An institute for vegetable growing needs a small self-driving field robot that carries weeding tools along planted beds, so that growers can weed often without heavy tractors packing the soil. It drives itself by satellite position, with an attendant nearby who can stop it from either side or by radio. Weeding tools are separate products, each with its own lift.

It works outdoors in rain, dust and splashed mud, over furrows, ruts and soft headlands. It must keep its grip and hold the tool steady where the ground is uneven. If it breaks down between the plants, two people must be able to push it out. Growers service it themselves with hand tools. It is a middle-priced machine: cost matters, but less than a lost day in the weeding season.

| Item | Target or limit |
|---|---|
| Yearly volume | 5 |
| Bed straddled | up to 800 mm wide, crop up to 220 mm high |
| Size, wheels in any position | at most 1,950 wide, 1,850 long, 1,000 mm high |
| Mass without tool | at most 210 kg |
| Heaviest tool | 45 kg, centre of mass 200 mm behind its mounting face |
| Tool frame (existing) | four M8 holes on a 100 mm square, two 10 mm locating holes 180 mm apart; M17 plug for 48 V, 10 A and CAN |
| Working time | 4 h at 400 W average, from 48 V |
| Speed | at least 3 km/h |
| Slope | climb 10 % on soft soil; stand there with power off |
| Uneven ground | one wheel 300 mm above or below the others, all four carrying |
| One wheel hanging free | no damage at 600 N m between that side's wheels and the body |

---

**What the field asks for**

With the heaviest tool I reckon with 165 + 45 = 210 kg, or 2,060 N. Soft soil resists with about 12 % of that, and the slope adds 10 %: 453 N at the ground. The tool hangs far behind the body and tries to tip it. One wheel must be able to move 300 mm without lifting another, and nothing may hang into an 800 mm bed.

**Keeping four wheels down**

A rigid frame lifts a wheel at the first rut. An axle pivoted at its middle would follow, but it crosses the bed. With one wheel 300 mm down on a 1,130 mm track it sinks 300 × 965 / 1,130 = 256 mm at the bed's edge, and the body has to ride above it.

I put one rocker on each side, outside the bed. The pivots are 480 mm up, the drive axle is 590 mm ahead and the caster's contact 680 mm behind, a wheelbase of 1,270 mm. A 300 mm step turns one rocker asin(300/1,270) = 13.7° against the other. The body takes the mean, so each moves 6.8° against it. The buffers touch at about 13°.

Something must hold the body at that mean angle. A balance bar across the deck would lie over the service lid, with its joints in the mud. A bevel differential inside the body stays clean.

**The differential and its stops**

The tool's centre lies 445 mm behind the pivots: 45 × 9.81 × 0.445 = 196 N m, or 98 N m a shaft. For bumps I allow 300 N m a shaft. Two pinions share it at a mean radius of 41 mm, so a tooth sees 3.7 kN. Mitre gears of module 4 with 24 teeth carry that: by Lewis 3,700 / (20 × 3.4 × 0.37) = 147 MPa at the root, against about 300 MPa yield for C45.

Separate bearing blocks would leave the mesh to the welded frame. One milled 6061 carrier therefore holds both inner bearings and the cross pin, and sets the mesh alone. The outer pillow blocks find their place on the shafts.

A hanging wheel puts 600 N m on a rocker. A 50 x 25 mm bar on each half-shaft meets rubber buffers 155 mm out, at 3.9 kN. The 42CrMo4 shaft is 35 mm at the hub: 16 × 600,000 / (π × 35³) = 71 MPa. The keyway's notch can triple that to 213 MPa, under the steel's 375 MPa in shear. The two stops twist the body in opposite senses, so the cross members are closed 80 x 50 x 5 mm tubes.

**Driving and steering with two motors**

Steered drive wheels would need more motors, and pivots beside the crop. Two driven wheels in front steer by their difference in speed, and two casters follow.

Each driven wheel needs 453 / 2 × 0.2 = 45 N m. A 500 W motor gives 1.6 N m at 3,000 rpm. A 30:1 worm gearbox makes 34 N m of it at 100 rpm, and a 13 to 26 tooth chain brings the wheel to 66 N m at 50 rpm, which is 3.8 km/h. A gearbox on the axle itself would need twice the torque, and at 106 mm deep would stand out beside the tyre. The chain leg is 73 mm wide there, and keeps the motor up out of the mud.

The worm loses about 29 %. I accept that for its small size. The 2 N m spring brake holds 2 × 60 / 0.2 = 600 N a wheel before losses, against 206 N on the slope. A clevis pin joins each hub to its axle; with both pulled, the robot rolls free.

**Legs and casters beside the bed**

Both kinds of wheel are held from outboard, so no frame stands on the bed side. The drive axle runs in two 6206 bearings in a housing that reaches into the rim. An 8 mm doubler takes the wheel's overhang and the chain's pull, 130 / 0.0527 = 2.5 kN at peak, up the leg. Slots under the gearbox tension the chain.

Beams, legs and forks are welded steel. The rocker's hub, the caster's sleeve and a lug for the caster's lock are welded to the beam before hub and sleeve are bored. The leg goes on after that.

When the robot is pushed out backwards, a free caster can swing inward, (800 − 510) / 2 = 145 mm into the bed. The 12.7 mm lug therefore lies 3 mm above the fork's crown, and the drive pin that was pulled from the hub drops through both and holds the caster trailing. With the heaviest tool on, the casters carry (2,060 × 590 + 196,000) / 1,270 = 1,110 N. If one of them bears it all and slides sideways with a friction of 0.8, its 120 mm trail makes 107 N m of it. The pin stands 75 mm out and takes 1.4 kN, which is 18 MPa in shear and about 115 MPa in bending.

**A body for five a year**

Moulded panels would need tools that five machines cannot pay for. The shell is laser-cut, folded and welded 5052 sheet, 2.28 mm thick, at 6.1 kg/m²; steel of 1.5 mm would weigh 11.8. Flat panels with 45° slopes suit the brake. The deck laps over the belt's ledge on a foam strip, so water drips off outside.

A recess brings the tool face 95 mm nearer the pivots, which saves 42 N m of tipping. Its 9.53 mm plate runs from bulkhead to bulkhead, with two dowels and four M8 nuts.

Shafts, axles and stems are turned. Gears, bearings, gearmotors, chains, wheels and the electrical units are bought, except for one control board.

**Power, stops and cables**

Four 12.8 V, 40 Ah batteries stand on the floor round the pivot line. They hold 2,048 Wh; 80 % of that gives 4.1 h at 400 W.

Two stop buttons and a radio stop lie in both channels of a safety relay, which opens the contactor and the controllers' torque-off inputs. The scanner acts only through the computer, so the attendant stays necessary.

One 12 mm cable per side carries phases, brake and encoder. It arches from the deck to a socket 133 mm from the pivot, which moves only 35 mm at 15°.

**Assembly and service**

The tub is welded and coated first. Carrier, shafts and gears follow, then the rockers as finished units, then batteries and electronics. The hatch is hung next, then the deck goes on with its fittings, and the lid comes last. Fuses and plugs are reached through the lid, isolator and charge socket through the front hatch. To change a battery, the electronics tray must come out first.

**Check against the brief**

- Volume: met; five a year need no moulds or press tools.
- Bed and crop: missed on uneven ground. On level ground there is room, with 952 mm between the axle ends and 254 mm under the hatch hinges, but a drive wheel 300 mm down lowers the floor by up to about 160 mm, into tall crop. Before any sheet is cut, legs and forks must grow by at least the missing 220 − (275 − 160) = 105 mm, and the scanner, which alone would then stand over the limit at 898 + 105 = 1,003 mm, must sit lower on the lid. The longer chain, the strength of the longer legs and forks, and the stability of the higher body have to be worked out for this. The model still has the shorter legs and forks and the scanner at its old place on the lid.
- Backing: between the plants the software is to drive forward only. Backwards the robot is pushed, in a straight line, with the drive pins in the caster locks. A furrow's wall can press on a caster harder than friction does, so the locks are to be tested there.
- Size: met; 1,472 mm wide running straight and 1,750 with both casters swung out, 1,660 long, 898 high with the lid shut.
- Mass: 165 kg estimated, to be weighed. It may come nearer 180 kg, still within the limit.
- Tool load and frame: load met; 45 × 9.81 × 0.2 = 88 N m at the face twists the plate at about 10 MPa, against 37 MPa for 5052 beside a weld. The hole pattern fits, but the dowels are 10 m6, so the tools' holes must be measured for play. At 10 A the tool's 10 A fuse has no reserve; a larger one must be matched to wire and socket.
- Working time: met by calculation with new batteries, 4.1 h with a fifth of the charge in reserve. Age and cold will eat into that reserve. A tool that draws its full 10 A cuts it to about 1.8 h.
- Speed: met, 3.8 km/h.
- Slope: torque and brakes suffice. Grip is to be tested, since only about half the weight is on the driven wheels. They must pull at least 453 / 950 = 0.48 of their load; if the soil gives less, the front needs ballast.
- Uneven ground: met, 6.8° of about 13°.
- Hanging wheel: not fully shown at 600 N m. The hub key then bears at 286 MPa, under the hub's yield of 355 MPa. The stop bar's two screws take about 25 kN each and must be class 12.9, which the parts list doesn't name yet. The buffers probably give more than the 5 mm drawn, so stiffer ones must be chosen by their makers' curves. With the heaviest tool on, the load is 105 × 9.81 × 0.68 = 700 N m, which this does not cover; key, screws and buffers have to be worked out for it before release.
- Rain and mud: to be tested.
- Driving itself: two antennas 760 mm apart, a receiver and a computer are on board; the steering software is still to be written and tested.
- Stops from both sides and by radio: provided; to be tested with the wheels off the ground.
- Pushing out: 210 × 9.81 × 0.12 = 247 N on the level with the heaviest tool on and the pins pulled, and 453 N up the slope; to be tested. Without the pins nothing brakes it, so on a slope the wheels must be chocked first.
- Service by the grower with hand tools: met for fuses, batteries, chains and wheels, with the tray as the price. Pressed-in bearings need a workshop.
- Cost: not costed; parts and labour must be priced before release.

Two more points stay open, and the buyer is still to be asked about both. Casters that swing inward leave 510 mm between their tyres, so a wider tool must be lifted clear before a turn, above their 380 mm, if its lift reaches that. Play in the gears, which I estimate at 0.25°, moves the tool's centre about 2 mm, which may be too much close to the plants.

design.py (build123d, millimetres) builds the pieces and their assembly, and ends with product, the parts list, where each made piece names the folder of its shop programs. Its other words: bodies: what moves as one, the first standing still; joins: how the copies of a body hold; joints: a tree, each at 0 in the pose drawn; stops: copies that meet at the end of a range; couples: gears, screws, belts and cables; followers: pushed along until they touch; rolls: how it runs on the floor; order: each copy with the way it comes from, and how far; show: about six seconds of the product at work; along: threaded on before the wire is fixed; bends: pressed aside as the other moves; carries: the load of its use; yearly: how many are made in a year; spec: the ratings, loads, sizes and flows of such a product; drives: what moves each axis; tools: tool points with their payload; harnesses: wires and cables with their ends, holds and runs, cut to length. Part 1 of 4:

FILE: design.py
"""Field robot for vegetable beds: a sheet-metal body on two rockers that a bevel differential couples.

It drives toward -y. Left and right are as seen from the front: left is -x.
"""
import math

from build123d import *


DIAGONAL = math.sqrt(0.5)
EIGHTH = math.tan(math.pi / 8)

# ---- Sheet and plate
SKIN, SKIN_R = 2.28, 2.5  # shell, lid and leg covers, and their inside bend radius
SHEET, SHEET_R = 3.04, 4  # frame and leg sheets, and their inside bend radius
PLATE, THICK, THICK_R = 9.53, 12.7, 26
FOAM, FOAM_GAP = 6, 4  # lid and hatch gaskets of soft sealing foam (5 kPa), free and squeezed
TAPE_W, TAPE_T, TAPE_GAP, TAPE_UP = 15, 7, 5, 6  # foam strip under the deck: width, free, squeezed, and its place up the ledge
SEAM = 1.2  # set-back of each flange at a welded corner
PLAY = 0.3  # between sheets that slip into each other
CLINCH = {4: (5.4, 7.9, 2, 0.9), 5: (6.4, 8.7, 2, 0.9), 6: (8.7, 11, 4, 0.9), 8: (10.5, 12.7, 5.5, 2.2), 10: (14, 17.4, 6.7, 3),
          12: (17, 20.6, 8.5, 3)}  # self-clinching nuts: hole, body, height and shank

# ---- Shell
HALF_W, HALF_L, CORNER = 520, 340, 140  # the eight-sided belt
BELT_LO = 380
LEDGE, EAVES = 22, 3  # the belt's top is folded in at 45 degrees, and the deck laps over it like a roof tile, and drips clear
BELT_SEAM = 150  # the two belt pieces meet behind the beams
RECESS_HALF, RECESS_DEPTH = 225, 95  # tool recess at the caster end
SLOPE, LIP = 95, 25  # deck and belly slope in at 45 degrees; the belly is welded into the belt by an upright lip
FLOOR_Z, DECK_Z = 275, 685
PAN_INSET = {1: SKIN, -1: 4}  # belly and deck
BELT_HI = DECK_Z - SLOPE - PAN_INSET[-1] - (TAPE_GAP + SKIN) / DIAGONAL
DECK_WALL = SLOPE + 2  # in the recess the deck's walls are upright, and stand on the foam strip
PAN_EDGE = {way: HALF_L - inset - SLOPE for way, inset in PAN_INSET.items()}  # front and rear edge of floor and deck top
RECESS_Y = HALF_L - RECESS_DEPTH
DOOR_W, DOOR_CORNER = 600, 10  # lid and hatch
DOOR_RISE = FOAM_GAP + SKIN
LID_SKIRT, HATCH_SKIRT = 118, 96
LID_LEAN = 38  # flatter than the deck's slope, so that fingers go under the lid's front edge
LID_HINGE_Y, HATCH_HINGE_Y, HINGE_X = 210, -190, 218  # the hatch's hinges are under the floor
HINGE_L, HINGE_LEAF, HINGE_R, HINGE_T, HINGE_PITCH, HINGE_HOLE, HINGE_OPEN = 64, 26, 6, 5, 44, 18, 110
OPENING_W, OPENING_L, OPENING_Y = 520, 396, -26  # under the lid; tray, batteries and fuses come out through it
GASKET_W, GASKET_X, LEAD_GAP = 10, 297, 14  # a lead seal fills each gap between the two lid gaskets
COAX_D, COAX_Z, LEAD_SEAL_H, LEAD_SEAL_T = 2.8, 1.6, 5.5, 10
MAGNET_D, MAGNET_H, MAGNET_STUD, MAGNET_Y = 13, 4.5, 10, -205  # two magnets draw the lid onto its gasket
SLOT_W, SLOT_FROM, SLOT_TO = 540, 14, 82  # behind the hatch, up the slope
PANEL_W, PANEL_DEPTH, PANEL_FOOT, PANEL_TO = 550, 30, -234, 126  # the service panel behind that slot
PANEL_UP, ISOLATOR_X, CHARGE_X, ISOLATOR_PITCH, KNOB_D = 52, -37, 45, 58, 40  # isolator and charge socket on it
LATCH_X, LATCH_UP, LATCH_PITCH, KEEPER_UP = 210, 65, 36, 44
PULL_UP, BREATHER_X = 42, -88
TOOL_SQUARE, TOOL_PLATE = 100, (610, 150)  # tool face: four M8 on a 100 square, in a plate from bulkhead to bulkhead
TOOL_DOWEL, TOOL_DOWEL_X, TOOL_SOCKET_Z = (10, 24), 90, 335  # a tool hangs on two dowels, and plugs in below them
TOOL_KG, TOOL_REACH = 45, 200  # the heaviest tool, and its centre of mass behind that face

# ---- On deck and lid
ANTENNA_X, POST_D, POST_H, FOOT_D, FOOT_H = 380, 18, 75, 78, 14
ANTENNA_THREAD, ANTENNA_PITCH, ANTENNA_STUD = 15.875, 2.309, 20  # 5/8 inch, 11 turns an inch
STOP_Y = 95
PUCK_AT, POWER_AT = (-368, -110), (368, -110)
GLAND_Y, GLAND_DOWN = -25, 52  # motor cable gland, down the side slope
SCANNER_Y, SCANNER_W, SCANNER_LIFT = -170, 102, 54
BRACKET_H, BRACKET_FOOT = 152, 100
LID_GLAND_AT, RESET_AT, WHIP_AT = (90, -150), (150, 20), (203, 75)
LID_TOP = DECK_Z + DOOR_RISE
BRACKET_Y = SCANNER_Y + 54  # the scanner's back
BRACKET_HOLES = [(x, y) for x in (-38, 38) for y in (-22, -86)]
SCANNER_HOLES = [(x, z) for x in (-35, 35) for z in (20, 75)]

# ---- Frame and differential
PIVOT_Z, ROCK = 480, 15
SHAFT_D, SHAFT_END_D = 40, 35
SLIP = 0.03  # comes off a shaft under a keyed hub, or under a bearing ring that a nut draws home
BLOCK = dict(h=49.2, length=184, width=54, pitch=137, slot=(21, 17), foot=18, top=98, body=36, bore=40, seat=80, ring=49.2, short=19, outer=21,
             rim=53, grub=8)  # UCP208
BLOCK_X, BLOCK_Z, BOLT_Y = 468, PIVOT_Z - BLOCK["h"], BLOCK["pitch"] / 2
GEAR_MODULE, GEAR_TEETH, GEAR_FACE, GEAR_BACKLASH = 4, 24, 20, 0.1
GEAR_FRONT, GEAR_BACK, PINION_BACK = 36, 80, 62  # from the crossing of the axes
GEAR_BEARING, GEAR_BEARING_X = (35, 62, 14), 85  # 6007
PINION_BUSH = (25, 28, 25)
MEMBER_W, MEMBER_H, MEMBER_T, MEMBER_R, MEMBER_Y = 80, 50, 5, 0.5, 8  # extruded rectangular tube, and the place of its inner side
MEMBER_Z = BLOCK_Z - THICK
MEMBER_X = HALF_W - SKIN - PLATE
CARRIER = (2 * (GEAR_BEARING_X + GEAR_BEARING[2]), 184, 100)
CARRIER_FOOT, CARRIER_RING, CARRIER_BOLT_X = MEMBER_Z - PIVOT_Z, 50, 86
CARRIER_WELL, CARRIER_LUG, CARRIER_BORE = (162, 152, 45), (28, 38), 56  # the gears' room, half the lugs' widths, and the bore behind each bearing
RETAINER, RETAINER_PITCH, RETAINER_TAP = 74, 54, 11
PIN_SCREW_Y, PIN_SCREW_HOLE = -(CARRIER[1] + CARRIER_WELL[1]) / 4, 8.2
FLANK_LO, FLANK_HI = 398, 530
BULKHEAD_X, BULKHEAD_HALF, BULKHEAD_FLANGE, DECK_SCREW_X = 294, RECESS_Y - SKIN - PLATE, 32, 271
CABLE_GAP_Y, CABLE_GAP_W, CABLE_GAP_Z = 68, 84, 612  # open upward, so that the deck goes on and off with its leads
DECK_SCREWS = [(s * DECK_SCREW_X, y) for s in (-1, 1) for y in (-140, 0, 140)]
STOP_X, STOP_FLAT, STOP_SCREW, STOP_PITCH = 405, 15, 10, 22
STOP_BAR_W, STOP_BAR_L, STOP_BAR_T = 50, 364, 25  # flat bar; it bears 600 N m when a wheel hangs free
BUFFER_D, BUFFER_H, BUFFER_ARM, BUFFER_GIVE = 50, 40, 155, 5  # 600 N m is 3.9 kN here; the bar touches 2 degrees before the range ends, and lies flat there
BEARING_PAD_X, BEARING_PAD_WING = (372, 496), 72
SEAL_W = 7
WASHER_D, WASHER_T = 46, 8

# ---- Supply and electronics
BATTERY, BATTERY_PLAY = (195, 130, 160), 1.5  # BCI group U1
BATTERY_X, BATTERY_Y, TERMINAL_X, TERMINAL_Y = 180, 162, 76, 35
BATTERY_Z = FLOOR_Z + SKIN + SHEET
BATTERY_TOP = BATTERY_Z + BATTERY[2]
STRAP_X, STRAP_W, STRAP_TOE, STRAP_END, PAD_L = 165, 44, 43, BATTERY_Y + 15, 70
TRAY_HALF, TRAY_W, TRAY_Z, DAMPER_X, DAMPER_H = 218, 170, 552, 236, 20
SHELF_Z, SHELF_HALF, SHELF_BACK, SHELF_Y = 440, 285, -235, -280
FUSE_X, CONTACTOR_X, FUSE_BOX_X, CONVERTER_X = -79, 13, 104, -215
FUSE_BOX_HOLES = [(-4, -17), (154, 15)]
SHELF_SCREWS = [(x, SHELF_Y + d) for x in (FUSE_X, CONTACTOR_X, CONVERTER_X)
                for d in (-31, 31)] + [(FUSE_BOX_X + x, SHELF_Y + y) for x, y in FUSE_BOX_HOLES]
RELAY, RELAY_HOLES = (23, 99, 100), [(0, -58), (0, 58)]
BOARD_W, BOARD_L, BOARD_T, BOARD_LIFT = 150, 110, 1.6, 10
BOARD_HOLES = [(x, y) for x in (-70, 0, 70) for y in (-50, 50)]
BOARD_PLUGS = {  # JST XH: what hangs on it, its place, and its nets by pin
    "J1": ("Supply", (-38, -46), ["+24V", "+24V", "GND", "GND", "ON", "ON_RETURN", "", "COIL", "COIL_LOW", "RESET_MID", "RESET_BACK"]),
    "J2": ("Left deck", (-68, -12), ["STOP_A", "STOP_B", "LEFT_A", "LEFT_B", ""]),
    "J3": ("Right deck", (68, -12), ["LEFT_A", "LEFT_B", "RIGHT_A", "RIGHT_B", "ON", "ON_RETURN"]),
    "J4": ("Computer", (-56, 46), ["COMPUTER_24V", "GND", "TX", "RX"]),
    "J5": ("Lid", (22, 46), ["LID_24V", "GND", "LID_24V", "GND", "RIGHT_A", "RIGHT_B", "SAFE_A", "SAFE_B", "RESET_OUT", "RESET_MID"]),
    "J6": ("Left drive", (-68, 22), ["DRIVE_24V", "GND", "CAN_H", "CAN_L", "STO_A", "GND", "STO_B"]),
    "J7": ("Right drive", (68, 22), ["DRIVE_24V", "GND", "CAN_H", "CAN_L", "STO_A", "GND", "STO_B"]),
    "J8": ("Safety relay", (-26, 46), ["STOP_24V"] * 4 + ["GND", "RESET_OUT", "STOP_A", "STOP_B", "SAFE_A", "SAFE_B", "RESET_BACK", "COIL", "STO_A",
                                                          "STO_B"]),
    "J9": ("Charge pilot", (40, -46), ["PILOT", "GND"]),
    "J10": ("Tool", (54, 46), ["GND", "CAN_H", "CAN_L"])}
COMPUTER_X, RECEIVER_X = -146, 150
UNIT_SCREWS = [(COMPUTER_X + d, -61 * d / 48) for d in (-48, 48)] + [(RECEIVER_X + d, 0) for d in (-47, 47)]
CONTROLLER, CONTROLLER_Z = (76, 120, 34), 560
CONTROLLER_HOLES = [(y, z) for y in (-69, 69) for z in (-28, 28)]
PHASE_PLUG, FEEDBACK_PLUG, CONTROL_PLUG = 40, 5, -35  # forward of its middle

# ---- Rockers
BEAM_X, BEAM_W, BEAM_H, BEAM_FRONT = 565, 50, 150, -100
BEAM_WALL, BEAM_R = 2.5, 5
BEAM_IN, BEAM_OUT, BEAM_LO = BEAM_X - BEAM_W / 2, BEAM_X + BEAM_W / 2, PIVOT_Z - BEAM_H / 2
HUB_D, HUB_L = 55, 62
HUB_X = BEAM_X - HUB_L / 2
AXLE_Y, AXLE_Z, TYRE_X = -590, 200, 562
LEAN, LEG_R, NOTCH = 38, 75, 220  # the leg's lean, half its depth, and where its wide head ends
LEG_IN, LEG_OUT, HEAD_TOP, BACK_ANGLE = 660, 733, 563, 35
CORE_R, CORE_TOP = LEG_R - 3.5, HEAD_TOP - 3.5  # the steel inside the cover
LEG_FLANGE = 55
DOUBLER_W, DOUBLER_HEAD, DOUBLER_FOOT, DOUBLER_T = 112, (60, 50), 124, 7.94  # its head reaches so far behind and above the gearbox
LEG_SOCKET_X, LEG_SOCKET_Z = 635, 460
SLACK_OFF, TAKE_UP = 3, 12  # the gearbox slides so far forward and back to set the chain
CHAIN_PITCH, CHAIN_ROLLER, CHAIN_LINKS, SMALL_TEETH, LARGE_TEETH = 12.7, 8.51, 76, 13, 26  # ISO 606 08B-1
CHAIN_CENTRES, CHAIN_LEAN, CHAIN_X, TOOTH_W = 357.8, 39.5, 696.4, 7.2
SPROCKET_FACE = CHAIN_X + TOOTH_W / 2
SMALL_SPROCKET_L, SPROCKET_L = 28, 30
GEARBOX_Y = AXLE_Y + CHAIN_CENTRES * math.sin(math.radians(CHAIN_LEAN))
GEARBOX_Z = AXLE_Z + CHAIN_CENTRES * math.cos(math.radians(CHAIN_LEAN))
GEARBOX_SQUARE, GEARBOX_IN, WORM_RISE, MOTOR_FROM = 62, 67, 40, 70
HOUSING_X, HOUSING_D, HOUSING_FLANGE, HOUSING_FLANGE_T, HOUSING_PCD, HOUSING_PILOT = 586, 76, 120, 10, 100, 72
AXLE_BEARING = (30, 62, 16)  # 6206
AXLE_BEARING_X = (HOUSING_X + 8, LEG_IN + 3 - AXLE_BEARING[2])
WHEEL_FACE, WHEEL_FLANGE, WHEEL_FLANGE_T, WHEEL_PCD, WHEEL_PILOT, DISC_T = 570, 126, 12, 100, 60, 4  # four M12 on a 100 circle
WHEEL_HUB_X, WHEEL_HUB_D, WHEEL_BUSH = 503, 46, (30, 34, 50)
DRIVE_PIN_X, DRIVE_PIN_D, DRIVE_PIN_HOLE = 515, 10, 10.2  # with both drive pins pulled, a dead robot rolls free of its brakes
DRIVE_PIN_L, CLIP_DOWN = 55, 50.5  # ISO 2341 B
PILLAR_D, PILLAR_L = 12, LEG_OUT - SKIN - LEG_IN - SHEET

# ---- Casters
SWIVEL_Y, TRAIL, SLEEVE_D = 560, 120, 60
CASTER_R = 190  # 15 x 6.50-8
TAPER = (25, 52, 16.25)  # 30205
TAPER_LO, TAPER_HI = BEAM_LO + 8, BEAM_LO + 120  # the cones' back faces
CROWN_Z, CROWN_W, CROWN_OUT, ARM_IN = BEAM_LO - 3, 80, 139, 103
LOCK_R, LOCK_HOLE, LOCK_LUG = 75, 12, (90, 60)  # a pulled drive pin drops through lug and crown here, and holds the caster trailing
STEM_D, STEM_HEAD, STUB_SPIGOT, STUB_COLLAR, STUB_SEAL = 35, (50, 6), 30, (40, 20), 28
ARM_DROP = CROWN_Z - THICK - CASTER_R
ARM_LEAN = math.degrees(math.atan2(TRAIL, ARM_DROP))
CASTER_BEARING, CASTER_HUB = (20, 47, 14), 40  # 6204, and half the length over both
CASTER_MOUTH = CASTER_HUB + 1 + SEAL_W  # the hub takes a lip seal at one end and a dust cap at the other

# ---- Wheels and bearing fits
TYRE_R, BEAD_R, RIM_R, LUGS = 200, 101.6, 112, 17  # 16 x 6.50-8
TYRE_HALF, RIM_HALF = 82.5, 68.3  # half of 6.50 and of 5.375 inch
BEAD_GRIP = 2.1  # the beads stretch onto the rim
SEAT_GRIP, JOURNAL_GRIP = 0.03, 0.018  # seats N7, ground journals m6; only one ring of each bearing is pressed
SEAT_PLAY, END_FLOAT = 0.02, 0.2  # round a floating outer ring, and along it

SIDES = {-1: "left", 1: "right"}
ON_BASE = (Align.CENTER, Align.CENTER, Align.MIN)
HANGING = (Align.CENTER, Align.CENTER, Align.MAX)


def leg_point(along, back):
    """(y, z) of a point so far up the leg from the axle, and so far behind the leg's middle."""
    sin, cos = math.sin(math.radians(LEAN)), math.cos(math.radians(LEAN))
    return AXLE_Y + along * sin + back * cos, AXLE_Z + along * cos - back * sin


def leg_at(z, back):
    """(y, z) where a line along the leg reaches the height z."""
    return leg_point((z - AXLE_Z + back * math.sin(math.radians(LEAN))) / math.cos(math.radians(LEAN)), back)


def back_y(x):
    """The slanted back of the leg's head."""
    return BEAM_FRONT - max(x - BEAM_OUT, 0) * math.tan(math.radians(BACK_ANGLE))


def inside_back_y(x):
    return back_y(x) - SHEET / math.cos(math.radians(BACK_ANGLE))


PILLARS = [leg_point(105, 0), leg_point(255, 6), (-235, 440), (-235, 528)]
LEG_BOLTS = [leg_point(195, -40), leg_point(160, -40)]  # they clamp the doubler to the leg plate


# ======== Features that several pieces share

def half_section(points):
    """The sketch of a turned piece, from (radius, z) corners."""
    with BuildSketch(Plane.XZ) as section:
        Polygon(*points, align=None)
    return section.sketch


def turned(points):
    with BuildPart() as piece:
        revolve(half_section(points), Axis.Z)
    return piece.part


def ring_section(bore, outside, length, edge=0.5):
    r, big = bore / 2, outside / 2
    return [(r + edge, 0), (big - edge, 0), (big, edge), (big, length - edge), (big - edge, length), (r + edge, length), (r, length - edge),
            (r, edge)]


def shaft_section(start, *steps, edge=1):
    """The half section of a stepped shaft from (diameter, end) steps, with a lead-in chamfer on every shoulder."""
    points = [(0, start)]
    for k, (d, end) in enumerate(steps):
        r = d / 2
        low = min(edge, (r - (steps[k - 1][0] / 2 if k else 0)) / 3)
        high = min(edge, (r - (steps[k + 1][0] / 2 if k + 1 < len(steps) else 0)) / 3)
        low, high = round(low, 1), round(high, 1)
        points += [(r - low, start), (r, start + low)] if low > 0 else [(r, start)]
        points += [(r, end - high), (r - high, end)] if high > 0 else [(r, end)]
        start = end
    return points + [(0, start)]


def threaded_end(d, pitch, shoulder, end):
    """The corners of a threaded shaft end, with its relief at the shoulder."""
    root = round(d / 2 - 0.75 * pitch, 1)
    return [(root, shoulder), (root, shoulder + 4), (d / 2, shoulder + 4), (d / 2, end - 1.5), (d / 2 - 1.5, end), (0, end)]


def keyseat(d, width, depth, length, middle):
    """The room of a DIN 6885 A key in a shaft along z, open toward +x."""
    with BuildPart() as seat:
        with BuildSketch(Plane.YZ.offset(d / 2 - depth)):
            with Locations((0, middle)):
                SlotOverall(length, width, rotation=90)
        extrude(amount=depth + 1)
    return seat.part


def folded(panels, inward, thickness=SKIN, radius=SKIN_R):
    """A bent sheet from the sharp-cornered outlines of its panels on one of its two faces.

    inward points from the first panel into the metal. The first edge of each further panel lies on an edge of an earlier one, and becomes a bend.
    """
    panels = [[Vector(p) for p in panel] for panel in panels]
    edges = [list(zip(panel, panel[1:] + panel[:1])) for panel in panels]
    normals = [sum((a.cross(b) for a, b in rim), Vector()).normalized() for rim in edges]
    metal, trims, bends = [Vector(inward).normalized()], [[] for _ in panels], []
    for k in range(1, len(panels)):
        a, b = edges[k][0]
        along = (b - a).normalized()
        parent, p, q = next((i, p, q) for i in range(k)
                            for p, q in edges[i] if all((v - p).length + (q - v).length - (q - p).length < 1e-6 for v in (a, b)))
        back, onward = normals[parent].cross((q - p).normalized()), normals[k].cross(along)
        angle, axis = (-back).get_angle(onward), onward.cross(back).normalized()
        depth = radius + thickness if onward.dot(metal[parent]) > 0 else -radius
        setback = abs(depth) * math.tan(math.radians(angle / 2))
        metal.append(metal[parent].rotate(Axis((0, 0, 0), axis), angle))
        start, end = a - along * 1.25 * thickness, b + along * 1.25 * thickness  # with the bend reliefs
        for i, way in ((parent, back), (k, onward)):
            trims[i].append([start - way, end - way, end + way * setback, start + way * setback])
        root = [a + back * setback, b + back * setback]
        section = Face(Wire.make_polygon(root + [v + metal[parent] * thickness for v in root[::-1]]))
        bends.append((section, Axis(root[0] + metal[parent] * depth, axis), angle))
    with BuildPart() as sheet:
        for panel, side, trim in zip(panels, metal, trims):
            plane = Plane(panel[0], x_dir=panel[1] - panel[0], z_dir=side)
            with BuildSketch(plane, mode=Mode.PRIVATE) as flat:
                for k, outline in enumerate([panel, *trim]):
                    Polygon(*[tuple(plane.to_local_coords(p))[:2] for p in outline], align=None, mode=Mode.SUBTRACT if k else Mode.ADD)
            extrude(flat.sketch.faces().sort_by(SortBy.AREA)[-1], thickness, dir=side)
        for section, axis, angle in bends:
            revolve(section, axis, angle)
    return sheet.part


def holes(plane, d, points, depth=12):
    """Round cutters through a sheet that lies in plane."""
    with BuildPart(plane) as cutters:
        with Locations(*points):
            Cylinder(d / 2, depth)
    return cutters.part


def mirrored(side, panels):
    return [[(side * x, y, z) for x, y, z in panel] for panel in panels]


# ======== Shell

def belt_outline(inset=0):
    """The plan of the shell, from the right front corner round by the recess to the left front corner."""
    k = inset * EIGHTH
    right = [(HALF_W - CORNER - k, inset - HALF_L), (HALF_W - inset, CORNER - HALF_L + k), (HALF_W - inset, HALF_L - CORNER - k),
             (HALF_W - CORNER - k, HALF_L - inset), (RECESS_HALF + RECESS_DEPTH + k, HALF_L - inset), (RECESS_HALF + k, RECESS_Y - inset)]
    return right + [(-x, y) for x, y in reversed(right)]


def wall_panels(plan, height):
    return [[(*a, height), (*a, 0), (*b, 0), (*b, height)] for a, b in zip(plan, plan[1:])]


def belt_strip(plan, inward):
    """Upright walls, each with its length of the ledge; these are mitred where the belt turns inward."""
    height, corners, rise = BELT_HI - BELT_LO, [Vector(*p) for p in plan], LEDGE * DIAGONAL
    ways = [(b - a).normalized() for a, b in zip(corners, corners[1:])]
    turns = [0, *(a.cross(b).Z for a, b in zip(ways, ways[1:])), 0]
    panels = [[(*a, height - 3), (*a, 0), (*b, 0), (*b, height), (*a, height)] for a, b in zip(plan, plan[1:])]
    for k, way in enumerate(ways):
        root = [corners[i] + Vector(0, 0, height) + way * s * 2 * SEAM * bool(turns[i]) for i, s in ((k, 1), (k + 1, -1))]
        slope = Vector(-way.Y, way.X, 1) * rise
        panels.append(root + [root[1] + slope - way * rise * EIGHTH * (turns[k + 1] > 0), root[0] + slope + way * rise * EIGHTH * (turns[k] > 0)])
    return folded(panels, inward)


def make_front_belt():
    corners = belt_outline()
    with BuildPart() as belt:
        add(belt_strip([(-HALF_W, BELT_SEAM), *corners[-2:], *corners[:2], (HALF_W, BELT_SEAM)], (1, 0, 0)))
        add(holes(Plane.YZ, SHAFT_D + 5, [(0, PIVOT_Z - BELT_LO)], 2 * HALF_W + 2), mode=Mode.SUBTRACT)
    return belt.part


TOOL_HOLES = [(x * TOOL_SQUARE / 2, z * TOOL_SQUARE / 2) for x in (-1, 1) for z in (-1, 1)]
TOOL_DOWELS = [(s * TOOL_DOWEL_X, 0) for s in SIDES]


def make_rear_belt():
    with BuildPart() as belt:
        add(belt_strip([(HALF_W, BELT_SEAM), *belt_outline()[2:-2], (-HALF_W, BELT_SEAM)], (-1, 0, 0)))
        for d, points in ((9, TOOL_HOLES), (TOOL_DOWEL[0] + 1, TOOL_DOWELS)):
            add(holes(Plane.XZ.offset(-RECESS_Y), d, [(x, PIVOT_Z - BELT_LO + z) for x, z in points]), mode=Mode.SUBTRACT)
    return belt.part


SEAM_HALF, CORNER_SLOPE = 2 * SEAM * math.cos(math.pi / 8), Vector(0, -math.cos(math.pi / 8), 1) * DIAGONAL


def make_ledge_corner():
    """Welded into the wedge that opens between two lengths of the ledge at a corner of the recess"""
    with BuildPart() as wedge:
        with BuildSketch():
            half = [(SEAM_HALF + up * DIAGONAL * math.sin(math.pi / 8), up * CORNER_SLOPE.length) for up in (2, LEDGE)]
            Polygon(*half, *[(-x, y) for x, y in half[::-1]], align=None)
        extrude(amount=-SKIN)
    return wedge.part


def pan(way):
    """The shape of belly (way 1, open upward) and deck (way -1): a flat, nine slopes, the belly's lips, and the back of the recess."""
    rim = [Vector(*p, way * SLOPE) for p in belt_outline(PAN_INSET[way])]
    flat = [Vector(*p, 0) for p in belt_outline(PAN_INSET[way] + SLOPE)]
    flat[4], flat[7] = Vector(rim[5].X, PAN_EDGE[way]), Vector(rim[6].X, PAN_EDGE[way])
    lip = Vector(0, 0, LIP if way > 0 else SLOPE - DECK_WALL)
    eaves = rim if way > 0 else [b + (b - a) * ((PAN_INSET[-1] + EAVES) / SLOPE) for a, b in zip(flat, rim)]
    panels = [flat[:4] + flat[8:]]
    for i in (11, 0, 1, 2, 3, 7, 8, 9, 10):
        j = (i + 1) % 12
        gap = (rim[j] - rim[i]).normalized() * SEAM
        first, last = gap * (3 if i == 7 else 1), gap * (3 if j == 4 else 1)  # a gusset stands beside each rear slope
        panels.append([flat[i] + first, flat[j] - last, eaves[j] - last, eaves[i] + first])
        if way > 0:
            panels.append([rim[i] + first, rim[j] - last, rim[j] - last + lip, rim[i] + first + lip])
    gap = Vector(3 * SEAM, 0)
    panels.append([flat[4] - gap, flat[7] + gap, rim[6] + lip + gap, rim[5] + lip - gap])
    return folded(panels, (0, 0, way))


# The belly's front slope and the deck's side slopes; y runs along the slope, away from the flat, and z points outward
BELLY_FRONT = Plane((0, -PAN_EDGE[1], 0), x_dir=(1, 0, 0), z_dir=(0, -1, -1))
DECK_SIDE = {s: Plane((s * (HALF_W - PAN_INSET[-1] - SLOPE), GLAND_Y, 0), x_dir=(0, -s, 0), z_dir=(s, 0, 1)) for s in SIDES}


def hinge_holes(y):
    return [(s * HINGE_X + d * HINGE_PITCH / 2, y) for s in SIDES for d in SIDES]


def latch_holes(up):
    return [(s * LATCH_X + d * LATCH_PITCH / 2, up) for s in SIDES for d in SIDES]


def make_belly():
    with BuildPart() as belly:
        add(pan(1))
        with BuildSketch(BELLY_FRONT):
            with Locations((0, (SLOT_FROM + SLOT_TO) / 2)):
                RectangleRounded(SLOT_W, SLOT_TO - SLOT_FROM, 8)
            with Locations(*latch_holes(LATCH_UP + KEEPER_UP)):
                SlotCenterToCenter(3, 4.5, rotation=90)  # the keepers are set in these
        extrude(amount=-SKIN, mode=Mode.SUBTRACT)
        add(holes(Plane.XY, 6.4, hinge_holes(HATCH_HINGE_Y + HINGE_HOLE)), mode=Mode.SUBTRACT)
        add(holes(Plane.XY, 6, [(-360, 0), (0, 0), (360, 0)]), mode=Mode.SUBTRACT)  # a drain in each bay
        add(holes(Plane.XZ.offset(-PAN_EDGE[1]), 20.3, [(0, TOOL_SOCKET_Z - FLOOR_Z)]), mode=Mode.SUBTRACT)
    return belly.part


def make_deck():
    with BuildPart() as deck:
        add(pan(-1))
        with BuildSketch():
            with Locations((0, OPENING_Y)):
                RectangleRounded(OPENING_W, OPENING_L, 10)
        extrude(amount=-SKIN, mode=Mode.SUBTRACT)
        add(holes(Plane.XY, 6, DECK_SCREWS), mode=Mode.SUBTRACT)
        add(holes(Plane.XY, 6.4, hinge_holes(LID_HINGE_Y + HINGE_HOLE)), mode=Mode.SUBTRACT)
        add(holes(Plane.XY, MAGNET_D + 1.5, [(s * DECK_SCREW_X, MAGNET_Y) for s in SIDES]), mode=Mode.SUBTRACT)
        add(holes(Plane.XY, 8.5, [(s * ANTENNA_X, 0) for s in SIDES]), mode=Mode.SUBTRACT)
        add(holes(Plane.XY, 22.3, [(s * ANTENNA_X, STOP_Y) for s in SIDES] + [POWER_AT]), mode=Mode.SUBTRACT)  # IEC 60947 button holes
        add(holes(Plane.XY, 12.3, [PUCK_AT]), mode=Mode.SUBTRACT)
        for slope in DECK_SIDE.values():
            add(holes(slope, 20.3, [(0, GLAND_DOWN)]), mode=Mode.SUBTRACT)  # M20 gland
    return deck.part


def gusset(side, top, tab):
    """Closes deck or belly beside the recess; its tab laps inside the recess's back."""
    low, run = 6, SLOPE - 1
    fold = [(-SKIN, -SKIN, tab), (-SKIN, -SKIN, low)]
    wall = fold + [(low, low, low), (run, run, run), (run, run, top)] + ([(low, low, top), (0, 0, tab)] if tab < top else [])
    return folded(mirrored(side, [wall, fold + [(-25, -SKIN, low), (-25, -SKIN, tab)]]), (side, -1, 0))


def make_left_gusset():
    return gusset(-1, SLOPE + LIP, SLOPE + LIP)


def make_right_gusset():
    return gusset(1, SLOPE + LIP, SLOPE + LIP)


def make_left_deck_gusset():
    return gusset(1, DECK_WALL, DECK_WALL - 2)


def make_right_deck_gusset():
    return gusset(-1, DECK_WALL, DECK_WALL - 2)


PANEL_FACE = BELLY_FRONT.offset(-PANEL_DEPTH)
ISOLATOR_HOLES = [(s * ISOLATOR_PITCH / 2, 0) for s in SIDES]


def make_service_panel():
    """A trough behind the hatch. It bears isolator and charge socket, and keeps the hand off their terminals"""
    knee = PANEL_FACE.origin.Z + PANEL_FACE.origin.Y - PANEL_FOOT
    top, edge = (tuple(PANEL_FACE.from_local_coords((0, PANEL_TO, z)))[1:] for z in (0, PANEL_DEPTH - SKIN))
    with BuildPart() as panel:
        add(folded(strip_panels([(PANEL_FOOT, SKIN), (PANEL_FOOT, knee), top, edge], PANEL_W), (0, 1, 0)))
        add(holes(PANEL_FACE, KNOB_D + 1, [(ISOLATOR_X, PANEL_UP)]), mode=Mode.SUBTRACT)
        add(holes(PANEL_FACE, 4.5, [(ISOLATOR_X + x, PANEL_UP) for x, y in ISOLATOR_HOLES]), mode=Mode.SUBTRACT)
        add(holes(PANEL_FACE, 22.3, [(CHARGE_X, PANEL_UP)]), mode=Mode.SUBTRACT)
    return panel.part


def door(way, hinge_y, skirt, lean=45):
    """Lid (way -1) or hatch (way 1): a flat with a skirt over the front slope, standing off the shell by its gasket."""
    half, z = DOOR_W / 2, -way * DOOR_RISE
    fold, rear = -PAN_EDGE[way] - DOOR_RISE * EIGHTH, hinge_y - HINGE_R - 1
    tip = (fold - skirt * math.cos(math.radians(lean)), z + way * skirt * math.sin(math.radians(lean)))
    with BuildPart() as flap:
        add(folded([[(-half, fold, z), (half, fold, z), (half, rear, z), (-half, rear, z)],
                    [(-half, fold, z), (half, fold, z), (half, *tip), (-half, *tip)]], (0, 0, way)))
        corners = flap.edges().filter_by(lambda e: abs(e.length - SKIN) < 1e-4).group_by(Axis.Y)
        fillet(corners[0] + corners[-1], DOOR_CORNER)
        add(holes(Plane.XY.offset(z), 6.4, hinge_holes(hinge_y - HINGE_HOLE)), mode=Mode.SUBTRACT)
    return flap.part


def make_lid():
    top = Plane.XY.offset(DOOR_RISE)
    with BuildPart() as lid:
        add(door(-1, LID_HINGE_Y, LID_SKIRT, LID_LEAN))
        add(holes(top, 5.5, [(x, BRACKET_Y + y) for x, y in BRACKET_HOLES]), mode=Mode.SUBTRACT)
        add(holes(top, 20.3, [LID_GLAND_AT]), mode=Mode.SUBTRACT)
        add(holes(top, 12.3, [RESET_AT, WHIP_AT]), mode=Mode.SUBTRACT)
    return lid.part


def make_hatch():
    face = BELLY_FRONT.offset(DOOR_RISE)
    with BuildPart() as hatch:
        add(door(1, HATCH_HINGE_Y, HATCH_SKIRT))
        add(holes(face, 4.5, latch_holes(LATCH_UP)), mode=Mode.SUBTRACT)
        add(holes(face, 12.3, [(0, PULL_UP), (BREATHER_X, PULL_UP)]), mode=Mode.SUBTRACT)
    return hatch.part


def make_lid_gasket():
    """One of two U-shaped halves round the deck's opening"""
    length = OPENING_L + 2 * GASKET_W + 8
    with BuildPart() as gasket:
        with BuildSketch():
            RectangleRounded(2 * GASKET_X, length, GASKET_W + 6)
            RectangleRounded(2 * (GASKET_X - GASKET_W), length - 2 * GASKET_W, 6, mode=Mode.SUBTRACT)
            with Locations((0, LEAD_GAP / 2)):
                Rectangle(DOOR_W, length, align=(Align.CENTER, Align.MAX), mode=Mode.SUBTRACT)
        extrude(amount=FOAM)
    return gasket.part


def make_lead_seal():
    """Stands on edge over an antenna's lead, and closes the lid's gasket round it"""
    with BuildPart() as seal:
        with BuildSketch():
            Rectangle(LEAD_GAP, LEAD_SEAL_H, align=(Align.CENTER, Align.MIN))
            SlotCenterToCenter(2 * COAX_Z, COAX_D, rotation=90, mode=Mode.SUBTRACT)
        extrude(amount=LEAD_SEAL_T / 2, both=True)
    return seal.part


def make_hatch_gasket():
    with BuildPart() as gasket:
        with BuildSketch():
            RectangleRounded(SLOT_W + 22, SLOT_TO - SLOT_FROM + 22, 19)
            RectangleRounded(SLOT_W + 2, SLOT_TO - SLOT_FROM + 2, 9, mode=Mode.SUBTRACT)
        extrude(amount=FOAM)
    return gasket.part


# ======== Frame

def make_bulkhead():
    """Its inboard face lies in x = 0; three top flanges carry the deck, and the deck's leads pass between them."""
    low, top, half = FLOOR_Z + SKIN, DECK_Z - SKIN - SHEET, BULKHEAD_HALF
    near, far = CABLE_GAP_Y - CABLE_GAP_W / 2, CABLE_GAP_Y + CABLE_GAP_W / 2
    wide, narrow, sill = MEMBER_Y + MEMBER_W + PLAY, MEMBER_Y - PLAY, MEMBER_Z - MEMBER_H
    window = [(narrow, MEMBER_Z), (narrow, sill), (wide, sill), (wide, PIVOT_Z + 35)]
    flanges = [[(0, a, top), (0, b, top), (-BULKHEAD_FLANGE, b, top), (-BULKHEAD_FLANGE, a, top)] for a, b in ((-half, -far), (-near, near), (far, half))]
    with BuildPart() as bulkhead:
        add(folded([[(0, -half, low), (0, half, low), (0, half, top), (0, -half, top)], *flanges], (1, 0, 0), SHEET, SHEET_R))
        with BuildSketch(Plane.YZ) as windows:
            Polygon(*window, *[(-y, z) for y, z in reversed(window)], align=None)  # cross members and half-shaft
            fillet(windows.vertices().group_by(Axis.Y)[-1], 15)
            with Locations(*[(s * CABLE_GAP_Y, top) for s in SIDES]):
                RectangleRounded(CABLE_GAP_W, 2 * (top - CABLE_GAP_Z), 12)
            with Locations(*[(s * 160, 385) for s in SIDES]):
                RectangleRounded(80, 150, 20)
        extrude(amount=SHEET, mode=Mode.SUBTRACT)
        add(holes(Plane.YZ, CLINCH[4][0], [(y, CONTROLLER_Z + z) for y, z in CONTROLLER_HOLES]), mode=Mode.SUBTRACT)
        add(holes(Plane.XY.offset(top), CLINCH[5][0], [(x - BULKHEAD_X, y) for x, y in DECK_SCREWS if x > 0]), mode=Mode.SUBTRACT)
        add(holes(Plane.XY.offset(top), 4.5, [(DECK_SCREW_X - BULKHEAD_X, s * MAGNET_Y) for s in SIDES]),
            mode=Mode.SUBTRACT)  # either end may be the front
    return bulkhead.part


MEMBER_NUTS = {12: [BLOCK_X], 10: [CARRIER_BOLT_X], 6: [STRAP_X, DAMPER_X]}  # all that stands on the cross members is screwed down from above
NUT_ACCESS = {12: 22, 10: 19, 6: 12.5}  # holes in the lower wall, for each clinch nut and the punch that sets it
MEMBER_HOLES = [(s * x, BOLT_Y, CLINCH[d][0], NUT_ACCESS[d]) for s in SIDES for d, places in MEMBER_NUTS.items() for x in places]


def make_cross_member():
    """A tube along x. The wall in y = 0 carries the bearings and the rockers' stops, which twist it when a wheel hangs free."""
    with BuildPart() as member:
        with BuildSketch(Plane.YZ):
            RectangleRounded(MEMBER_H, MEMBER_W, MEMBER_R, align=Align.MIN)
            with Locations((MEMBER_T, MEMBER_T)):
                Rectangle(MEMBER_H - 2 * MEMBER_T, MEMBER_W - 2 * MEMBER_T, align=Align.MIN, mode=Mode.SUBTRACT)
        extrude(amount=MEMBER_X, both=True)
        for x, y, d, access in MEMBER_HOLES:
            add(holes(Plane.XZ, d, [(x, y - MEMBER_Y)]), mode=Mode.SUBTRACT)
            add(holes(Plane.XZ.offset(-MEMBER_H), access, [(x, y - MEMBER_Y)]), mode=Mode.SUBTRACT)
    return member.part


def make_flank_plate():
    with BuildPart() as plate:
        with BuildSketch() as outline:
            Polygon((-98, FLANK_LO - PIVOT_Z), (98, FLANK_LO - PIVOT_Z), (98, -40), (35, FLANK_HI - PIVOT_Z), (-35, FLANK_HI - PIVOT_Z), (-98, -40),
                    align=None)
            fillet(outline.vertices(), 6)
        extrude(amount=PLATE)
        Hole(SHAFT_D / 2 + 4)
    return plate.part


def make_tool_plate():
    with BuildPart() as plate:
        with BuildSketch():
            RectangleRounded(*TOOL_PLATE, 10)
        extrude(amount=PLATE)
        for d, points in ((CLINCH[8][0], TOOL_HOLES), (TOOL_DOWEL[0] - SEAT_GRIP, TOOL_DOWELS), (4, RELAY_HOLES)):
            with Locations(*points):
                Hole(d / 2)
    return plate.part


CARRIER_BOLTS = [(s * CARRIER_BOLT_X, t * BOLT_Y) for s in SIDES for t in SIDES]
RETAINER_HOLES = [(s * RETAINER_PITCH / 2, t * RETAINER_PITCH / 2) for s in SIDES for t in SIDES]
CARRIER_TOP = CARRIER_FOOT + CARRIER[2]


def make_carrier():
    """A ring with four lugs, whose bores put the apexes of all four gears in its origin: two bearing seats on x, and the cross pin on y."""
    with BuildPart() as carrier:
        with BuildSketch(Plane.XY.offset(CARRIER_FOOT)):
            Rectangle(*CARRIER[:2])
            RectangleRounded(*CARRIER_WELL, mode=Mode.SUBTRACT)
            with Locations(*CARRIER_BOLTS):
                Circle(5.5, mode=Mode.SUBTRACT)
        extrude(amount=CARRIER[2])
        with BuildSketch(Plane.XY.offset(CARRIER_FOOT + CARRIER_RING)):
            with GridLocations(CARRIER[0] + 2 * CARRIER_LUG[0], CARRIER[1] + 2 * CARRIER_LUG[1], 2, 2):
                Rectangle(*CARRIER[:2])  # the batteries come out over these corners
        extrude(amount=CARRIER[2], mode=Mode.SUBTRACT)
        add(holes(Plane.YZ, CARRIER_BORE, [(0, 0)], CARRIER[0]), mode=Mode.SUBTRACT)
        for s in SIDES:
            face = Plane.YZ.offset(s * CARRIER[0] / 2)
            add(holes(face, GEAR_BEARING[1] - SEAT_GRIP, [(0, 0)], 2 * GEAR_BEARING[2]), mode=Mode.SUBTRACT)
            add(holes(face, 6, RETAINER_HOLES, 2 * RETAINER_TAP), mode=Mode.SUBTRACT)
        add(holes(Plane.XZ, PINION_BUSH[0], [(0, 0)], CARRIER[1]), mode=Mode.SUBTRACT)
        with Locations((0, PIN_SCREW_Y, 0)):
            Cylinder(4, CARRIER_TOP, align=ON_BASE, mode=Mode.SUBTRACT)
    return carrier.part


def make_bearing_retainer():
    with BuildPart() as retainer:
        with BuildSketch():
            RectangleRounded(RETAINER, RETAINER, 8)
        extrude(amount=SHEET)
        Hole(CARRIER_BORE / 2)
        with Locations(*RETAINER_HOLES):
            Hole(3.3)
    return retainer.part


# The seat of a buffer, as seen from the pivot; it leans as the stop bar does at the end of the range
BUFFER_SEATS = {t: Rot(-t * ROCK, 0, 0) * Pos(STOP_X, t * BUFFER_ARM, STOP_FLAT - BUFFER_H + BUFFER_GIVE) for t in SIDES}


def make_bearing_pad():
    """Lies under a pillow block; its two wings are bent down and carry the buffers. The pivot lies on x."""
    seat, lean = BUFFER_SEATS[1].position, math.radians(ROCK)
    knee = (seat.Y + (seat.Z + BLOCK["h"]) / math.tan(lean), -BLOCK["h"])
    tip = (knee[0] + BEARING_PAD_WING * math.cos(lean), knee[1] - BEARING_PAD_WING * math.sin(lean))
    panels = strip_panels([(-tip[0], tip[1]), (-knee[0], knee[1]), knee, tip], BEARING_PAD_X[1] - BEARING_PAD_X[0])
    with BuildPart() as pad:
        with Locations((sum(BEARING_PAD_X) / 2, 0)):
            add(folded(panels, -Plane(BUFFER_SEATS[-1]).z_dir, THICK, THICK_R))
        add(holes(Plane.XY.offset(-BLOCK["h"]), 13, [(BLOCK_X, t * BOLT_Y) for t in SIDES], 3 * THICK), mode=Mode.SUBTRACT)
        for place in BUFFER_SEATS.values():
            add(holes(Plane(place), 11, [(0, 0)], 3 * THICK), mode=Mode.SUBTRACT)
    return pad.part


def make_battery_tray():
    x, y, high = BATTERY[0] / 2 + BATTERY_PLAY + SHEET, BATTERY[1] / 2 + BATTERY_PLAY + SHEET, 25
    floor = [Vector(-x, -y), Vector(x, -y), Vector(x, y), Vector(-x, y)]
    panels = [floor]
    for a, b in zip(floor, floor[1:] + floor[:1]):
        relief, rise = (b - a).normalized() * (SHEET + SHEET_R + 1), Vector(0, 0, high)
        panels.append([a + relief, b - relief, b - relief + rise, a + relief + rise])
    with BuildPart() as tray:
        add(folded(panels, (0, 0, 1), SHEET, SHEET_R))
        with BuildSketch():
            RectangleRounded(BATTERY[0] - 45, BATTERY[1] - 45, 10)
        extrude(amount=SHEET, mode=Mode.SUBTRACT)
    return tray.part


def strip_panels(section, width):
    """Panels of a strip that is bent along (y, z) corners."""
    return [[(-width / 2, *a), (width / 2, *a), (width / 2, *b), (-width / 2, *b)] for a, b in zip(section, section[1:])]


def make_battery_strap():
    rise, knee = BATTERY_TOP + FOAM_GAP - MEMBER_Z, BATTERY_Y - BATTERY[1] / 2 - SHEET_R
    with BuildPart() as strap:
        add(folded(strip_panels([(STRAP_TOE, 0), (knee, 0), (knee, rise), (STRAP_END, rise)], STRAP_W), (0, 0, 1), SHEET, SHEET_R))
        add(holes(Plane.XY, 6.6, [(0, BOLT_Y)]), mode=Mode.SUBTRACT)
    return strap.part


def make_battery_pad():
    with BuildPart() as pad:
        with BuildSketch():
            RectangleRounded(STRAP_W, PAD_L, 4)
        extrude(amount=FOAM)
    return pad.part


def make_electronics_tray():
    """A bridge over the differential; its top lies in z = 0."""
    foot, toe = MEMBER_Z + DAMPER_H + SKIN - TRAY_Z, DAMPER_X + 14
    section = [(-toe, foot), (-TRAY_HALF, foot), (-TRAY_HALF, 0), (TRAY_HALF, 0), (TRAY_HALF, foot), (toe, foot)]
    with BuildPart() as tray:
        add(folded([[(y, x, z) for x, y, z in panel] for panel in strip_panels(section, TRAY_W)], (0, 0, -1)))
        with BuildSketch(Plane.YZ):
            with Locations((0, foot)):
                RectangleRounded(80, 150, 25)  # it straddles the half-shafts
        extrude(amount=toe, both=True, mode=Mode.SUBTRACT)
        add(holes(Plane.XY, 4.2, BOARD_HOLES), mode=Mode.SUBTRACT)
        add(holes(Plane.XY, 5.4, UNIT_SCREWS), mode=Mode.SUBTRACT)
        add(holes(Plane.XY.offset(foot), 7, [(s * DAMPER_X, t * BOLT_Y) for s in SIDES for t in SIDES]), mode=Mode.SUBTRACT)
    return tray.part


def make_power_shelf():
    """Its top lies in z = 0, and its front flange on the belt."""
    front = SKIN - HALF_L
    with BuildPart() as shelf:
        add(folded(strip_panels([(front, -35), (front, 0), (SHELF_BACK, 0), (SHELF_BACK, -35)], 2 * SHELF_HALF), (0, 1, 0)))
        add(holes(Plane.XY, 5.4, SHELF_SCREWS), mode=Mode.SUBTRACT)
    return shelf.part


# ======== Differential shafts

END_TAP, END_TAP_DEPTH = 10, 18  # each keyed hub is drawn home by an M10 bolt; its 25 kN press the rocker's shoulder at 150 MPa
HALF_SHAFT = shaft_section(GEAR_FRONT + 1, (SHAFT_END_D - SLIP, CARRIER[0] / 2), (SHAFT_D, HUB_X), (SHAFT_END_D - SLIP, HUB_X + HUB_L - 1), edge=0.4)
HALF_SHAFT_KEYS = [(SHAFT_END_D, 10, 5, 40, (GEAR_FRONT + GEAR_BACK) / 2 + 1), (SHAFT_END_D, 10, 5, 50, BEAM_X)]
STOP_TAP_DEPTH = 20
CROSS_PIN = shaft_section(-CARRIER[1] / 2, (PINION_BUSH[0] - SLIP, CARRIER[1] / 2))
GEAR_SPACER = ring_section(SHAFT_END_D + 0.2, 43, GEAR_BEARING_X - GEAR_BACK)
THRUST_RING = ring_section(PINION_BUSH[0] + 0.2, 44, CARRIER_WELL[1] / 2 - PINION_BACK - 0.05)


def make_half_shaft():
    with BuildPart() as shaft:
        revolve(half_section(HALF_SHAFT), Axis.Z)
        for key in HALF_SHAFT_KEYS:
            add(keyseat(*key), mode=Mode.SUBTRACT)
        with Locations((STOP_FLAT, 0, STOP_X)):
            Box(10, SHAFT_D, STOP_BAR_W + 1, align=(Align.MIN, Align.CENTER, Align.CENTER), mode=Mode.SUBTRACT)
        add(holes(Plane.YZ.offset(STOP_FLAT), STOP_SCREW, [(0, STOP_X + s * STOP_PITCH / 2) for s in SIDES], 2 * STOP_TAP_DEPTH), mode=Mode.SUBTRACT)
        with Locations((0, 0, HALF_SHAFT[0][1]), (0, 0, HALF_SHAFT[-1][1])):
            Cylinder(END_TAP / 2, 2 * END_TAP_DEPTH, mode=Mode.SUBTRACT)
    return shaft.part


def make_cross_pin():
    """Both pinions run on it. It lies in the carrier at both ends, which take 3.5 kN each at 300 N m a rocker."""
    with BuildPart() as pin:
        revolve(half_section(CROSS_PIN), Axis.Z)
        add(holes(Plane.YZ, PIN_SCREW_HOLE, [(0, PIN_SCREW_Y)], 2 * PINION_BUSH[0]), mode=Mode.SUBTRACT)
    return pin.part


def make_gear_spacer():
    return turned(GEAR_SPACER)


def make_thrust_ring():
    return turned(THRUST_RING)


def make_stop_bar():
    with BuildPart() as bar:
        with BuildSketch():
            Rectangle(STOP_BAR_W, STOP_BAR_L)
        extrude(amount=STOP_BAR_T)
        with GridLocations(STOP_PITCH, 0, 2, 1):
            Hole((STOP_SCREW + 1) / 2)
    return bar.part


END_WASHER = ring_section(11, WASHER_D, WASHER_T)


def make_end_washer():
    return turned(END_WASHER)


# ======== Rockers. The leg's sheets are drawn in the product's frame.

def make_beam():
    with BuildPart() as beam:
        with BuildSketch(Plane.XZ.offset(-BEAM_FRONT)):
            RectangleRounded(BEAM_W, BEAM_H, BEAM_R)
            RectangleRounded(BEAM_W - 2 * BEAM_WALL, BEAM_H - 2 * BEAM_WALL, BEAM_R - BEAM_WALL, mode=Mode.SUBTRACT)
        extrude(amount=BEAM_FRONT - BEAM_END)
        with Locations((0, SWIVEL_Y, 0)):
            Cylinder(SLEEVE_D / 2, 2 * BEAM_H, mode=Mode.SUBTRACT)  # the saddle of the sleeve
        add(holes(Plane.YZ, HUB_D + 0.2, [(0, 0)], 2 * BEAM_W), mode=Mode.SUBTRACT)
    return beam.part


BEAM_END = SWIVEL_Y - 20
HUB = ring_section(SHAFT_END_D, HUB_D, HUB_L)
HUB_KEYWAY = (10, SHAFT_END_D / 2 + 3.3)  # DIN 6885


def make_rocker_hub():
    with BuildPart() as hub:
        revolve(half_section(HUB), Axis.Z)
        Box(HUB_KEYWAY[1], HUB_KEYWAY[0], HUB_L, align=(Align.MIN, Align.CENTER, Align.MIN), mode=Mode.SUBTRACT)
    return hub.part


CIRCLIP, CIRCLIP_GROOVE = (46, 55, 2), 2.15  # DIN 472 for a bore of 52; the cups bear on two of these, so that one bore makes both seats
CIRCLIP_Z = (TAPER_LO + TAPER[2] - BEAM_LO, TAPER_HI - TAPER[2] - BEAM_LO - CIRCLIP[2])
SLEEVE_GROOVES = (CIRCLIP_Z[0] + CIRCLIP[2] - CIRCLIP_GROOVE, CIRCLIP_Z[1])
SLEEVE_SEAT, SLEEVE_MOUTH, SLEEVE_STEP = TAPER[1] - SEAT_GRIP, 52.5, TAPER_HI - BEAM_LO
SLEEVE = ring_section(SLEEVE_MOUTH, SLEEVE_D, BEAM_H, 0.8)[1:7] + [(SLEEVE_MOUTH / 2, SLEEVE_STEP + 1), (SLEEVE_SEAT / 2, SLEEVE_STEP),
                                                                   (SLEEVE_SEAT / 2, 0.8), (SLEEVE_SEAT / 2 + 0.8, 0)]


def make_sleeve():
    with BuildPart() as sleeve:
        revolve(half_section(SLEEVE), Axis.Z)
        with Locations(*[(0, 0, z) for z in SLEEVE_GROOVES]):
            Cylinder(CIRCLIP[1] / 2, CIRCLIP_GROOVE, align=ON_BASE, mode=Mode.SUBTRACT)
    return sleeve.part

CAP_RING, CAP_RING_Z, CAP_GROOVE_W, CAP_R = (49, 2), -4, 3, SLEEVE_MOUTH / 2 - 0.1  # an O-ring, squeezed 0.25, holds and seals the cap
CAP_GROOVE = [(r, CAP_RING_Z + s * CAP_GROOVE_W / 2) for s in SIDES for r in (CAP_RING[0] / 2, CAP_R)[::s]]
CAP_RIM = SLEEVE_D / 2 + 3  # fingers or a blade go under it
SLEEVE_CAP = [(21, -8), (CAP_R - 0.7, -8), (CAP_R, -7.3), *CAP_GROOVE, (CAP_R, 0), (CAP_RIM, 0), (CAP_RIM, 4), (CAP_RIM - 1, 5), (0, 5), (0, 1), (21, 1)]


def make_sleeve_cap():
    return turned(SLEEVE_CAP)


def make_lock_lug():
    """Welded to sleeve and beam, just above the fork's crown; the swivel's axis is z."""
    with BuildPart() as lug:
        with BuildSketch() as outline:
            with Locations((BEAM_W / 2, 0)):
                Rectangle(LOCK_LUG[0] - BEAM_W / 2, LOCK_LUG[1], align=(Align.MIN, Align.CENTER))
            fillet(outline.vertices().group_by(Axis.X)[-1], 12)
            Circle(SLEEVE_D / 2, mode=Mode.SUBTRACT)
        extrude(amount=THICK)
        with Locations((LOCK_R, 0)):
            Hole(DRIVE_PIN_HOLE / 2)
    return lug.part


HEAD_FLOOR = [leg_at(BEAM_LO, LEG_R), leg_point(NOTCH, LEG_R), leg_point(NOTCH, -CORE_R)]  # knee, heel and toe of the wide head
WEB_Y, WEB_Z = leg_point(NOTCH + SHEET, -62)  # where the head's web meets its floor, just behind the toe
VENT_D, BEAM_VENT_UP, HEEL_VENT_UP = 6, 24, 20  # each welded box breathes and drains


def make_cheek():
    rear = BEAM_FRONT
    with BuildPart() as cheek:
        with BuildSketch(Plane.YZ):
            Polygon((rear, CORE_TOP), leg_at(CORE_TOP, -CORE_R), *reversed(HEAD_FLOOR), (rear, BEAM_LO), align=None)
        extrude(amount=SHEET / 2, both=True)
    return cheek.part


def head_floor(side):
    """Closes the wide head from below, between cheek and leg plate; its ear fills the corner behind the hood."""
    inner, out = BEAM_IN + SHEET, LEG_OUT - SKIN - PLAY
    ear = [(x, inside_back_y(out), BEAM_LO) for x in (out, LEG_IN)]
    panels = [[*[(x, back_y(x), BEAM_LO) for x in (inner, BEAM_OUT, out)], *ear, (LEG_IN, *HEAD_FLOOR[0]), (inner, *HEAD_FLOOR[0])]]
    panels += [[(inner, *a), (LEG_IN, *a), (LEG_IN, *b), (inner, *b)] for a, b in zip(HEAD_FLOOR, HEAD_FLOOR[1:])]
    vent = Plane((side * (inner + LEG_IN) / 2, *leg_point(NOTCH + HEEL_VENT_UP, LEG_R)), z_dir=Vector(0, 1, 0).rotate(Axis.X, -LEAN))
    with BuildPart() as floor:
        add(folded(mirrored(side, panels), (0, 0, 1), SHEET, SHEET_R))
        add(holes(vent, VENT_D, [(0, 0)]), mode=Mode.SUBTRACT)
    return floor.part


def make_left_head_floor():
    return head_floor(-1)


def make_right_head_floor():
    return head_floor(1)


def make_head_web():
    """Lies under the gearmotor and closes the head's floor into a box, which a side load on the tyre cannot twist"""
    inner, before, after = BEAM_IN + SHEET, BEAM_OUT - SHEET_R, BEAM_OUT + SHEET_R  # its corner clears the bend of the leg's back
    with BuildPart() as web:
        with BuildSketch():
            Polygon((inner, WEB_Y), (LEG_IN, WEB_Y), *[(x, inside_back_y(x)) for x in (LEG_IN, after)],
                    *[(x, BEAM_FRONT - SHEET) for x in (before, inner)], align=None)
        extrude(amount=SHEET / 2, both=True)
    return web.part


def leg_socket_plane(side):
    return Plane((side * LEG_SOCKET_X, back_y(LEG_SOCKET_X), LEG_SOCKET_Z), x_dir=(0, 0, 1), z_dir=Vector(0, 1, 0).rotate(Axis.Z, -side * BACK_ANGLE))


def leg_back(side):
    """Caps the beam, ties it to the leg plate, and bears the motor's socket."""
    out = LEG_OUT - SKIN - PLAY
    plan = [(BEAM_IN + SHEET, BEAM_FRONT), (BEAM_OUT, BEAM_FRONT), (out, back_y(out))]
    panels = [[(x, y, BEAM_LO + SHEET + z) for x, y, z in panel] for panel in wall_panels(plan, CORE_TOP - BEAM_LO - SHEET)]
    with BuildPart() as back:
        add(folded(mirrored(side, panels), (0, -1, 0), SHEET, SHEET_R))
        add(holes(leg_socket_plane(side), 25.3, [(0, 0)]), mode=Mode.SUBTRACT)
        add(holes(Plane.XZ.offset(-BEAM_FRONT), VENT_D, [(side * BEAM_X, BEAM_LO + BEAM_VENT_UP)]), mode=Mode.SUBTRACT)
    return back.part


def make_left_leg_back():
    return leg_back(-1)


def make_right_leg_back():
    return leg_back(1)


HOUSING_HOLES = [(HOUSING_PCD / 2 * DIAGONAL * a, HOUSING_PCD / 2 * DIAGONAL * b) for a in SIDES for b in SIDES]


def leg_openings(plane):
    """The cutters of what goes through both leg plate and doubler."""
    with BuildPart() as cutters:
        with BuildSketch(plane):
            with Locations((AXLE_Y, AXLE_Z)):
                Circle((HOUSING_PILOT + PLAY) / 2)
                with Locations(*HOUSING_HOLES):
                    Circle(4.5)
            with Locations(*LEG_BOLTS):
                Circle(3.3)
            with Locations((GEARBOX_Y + (TAKE_UP - SLACK_OFF) / 2, GEARBOX_Z)):
                SlotCenterToCenter(SLACK_OFF + TAKE_UP, 28)
                Rectangle(28, 120, align=(Align.CENTER, Align.MIN))  # the gearbox shaft drops in from above
                with GridLocations(GEARBOX_SQUARE, GEARBOX_SQUARE, 2, 2):
                    SlotCenterToCenter(SLACK_OFF + TAKE_UP, 9)  # these slots tension the chain
        extrude(amount=DOUBLER_T, both=True)
    return cutters.part


def leg_plate(side):
    """A channel that carries gearbox and axle housing, with the chain between its flanges"""
    rear = inside_back_y(LEG_IN + SHEET)
    web = [(rear, CORE_TOP), leg_at(CORE_TOP, -CORE_R), leg_point(0, -CORE_R), leg_point(0, CORE_R), leg_at(BEAM_LO + SHEET, CORE_R),
           (rear, BEAM_LO + SHEET)]
    panels = [[(LEG_IN, *p) for p in web]]
    for back in (-CORE_R, CORE_R):
        a, b = leg_point(45, back), leg_point(290, back)
        panels.append([(LEG_IN, *a), (LEG_IN, *b), (LEG_IN + LEG_FLANGE, *b), (LEG_IN + LEG_FLANGE, *a)])
    middle = Plane.YZ.offset(side * (LEG_IN + SHEET / 2))
    with BuildPart() as plate:
        add(folded(mirrored(side, panels), (side, 0, 0), SHEET, SHEET_R))
        add(holes(middle, 2 * CORE_R, [(AXLE_Y, AXLE_Z)], SHEET))  # the round foot
        add(leg_openings(middle), mode=Mode.SUBTRACT)
    return plate.part


def make_left_leg_plate():
    return leg_plate(-1)


def make_right_leg_plate():
    return leg_plate(1)


def make_leg_doubler():
    """Carries the overhung wheel's moment up into the leg's head, and the chain's pull from gearbox to axle housing"""
    rear, top, low, half = GEARBOX_Y + DOUBLER_HEAD[0], GEARBOX_Z + DOUBLER_HEAD[1], GEARBOX_Z - DOUBLER_HEAD[1], DOUBLER_W / 2
    with BuildPart() as doubler:
        with BuildSketch() as outline:
            Polygon(leg_point(0, half), leg_at(low, half), (rear, low), (rear, top), leg_at(top, -half), leg_point(0, -half), align=None)
            with Locations(Location((AXLE_Y, AXLE_Z), 90 - LEAN)):
                Circle(DOUBLER_FOOT / 2)
            fillet(outline.vertices(), 10)
        extrude(amount=DOUBLER_T / 2, both=True)
        add(leg_openings(Plane.XY), mode=Mode.SUBTRACT)
        with Locations(*PILLARS[:2]):
            Hole((PILLAR_D + PLAY) / 2)
    return doubler.part


PILLAR = shaft_section(0, (PILLAR_D, PILLAR_L), edge=0.5)
PILLAR_TAP_DEPTH = 12


def make_pillar():
    with BuildPart() as pillar:
        revolve(half_section(PILLAR), Axis.Z)
        with Locations((0, 0, PILLAR_L)):
            Cylinder(2.5, 2 * PILLAR_TAP_DEPTH, mode=Mode.SUBTRACT)
    return pillar.part
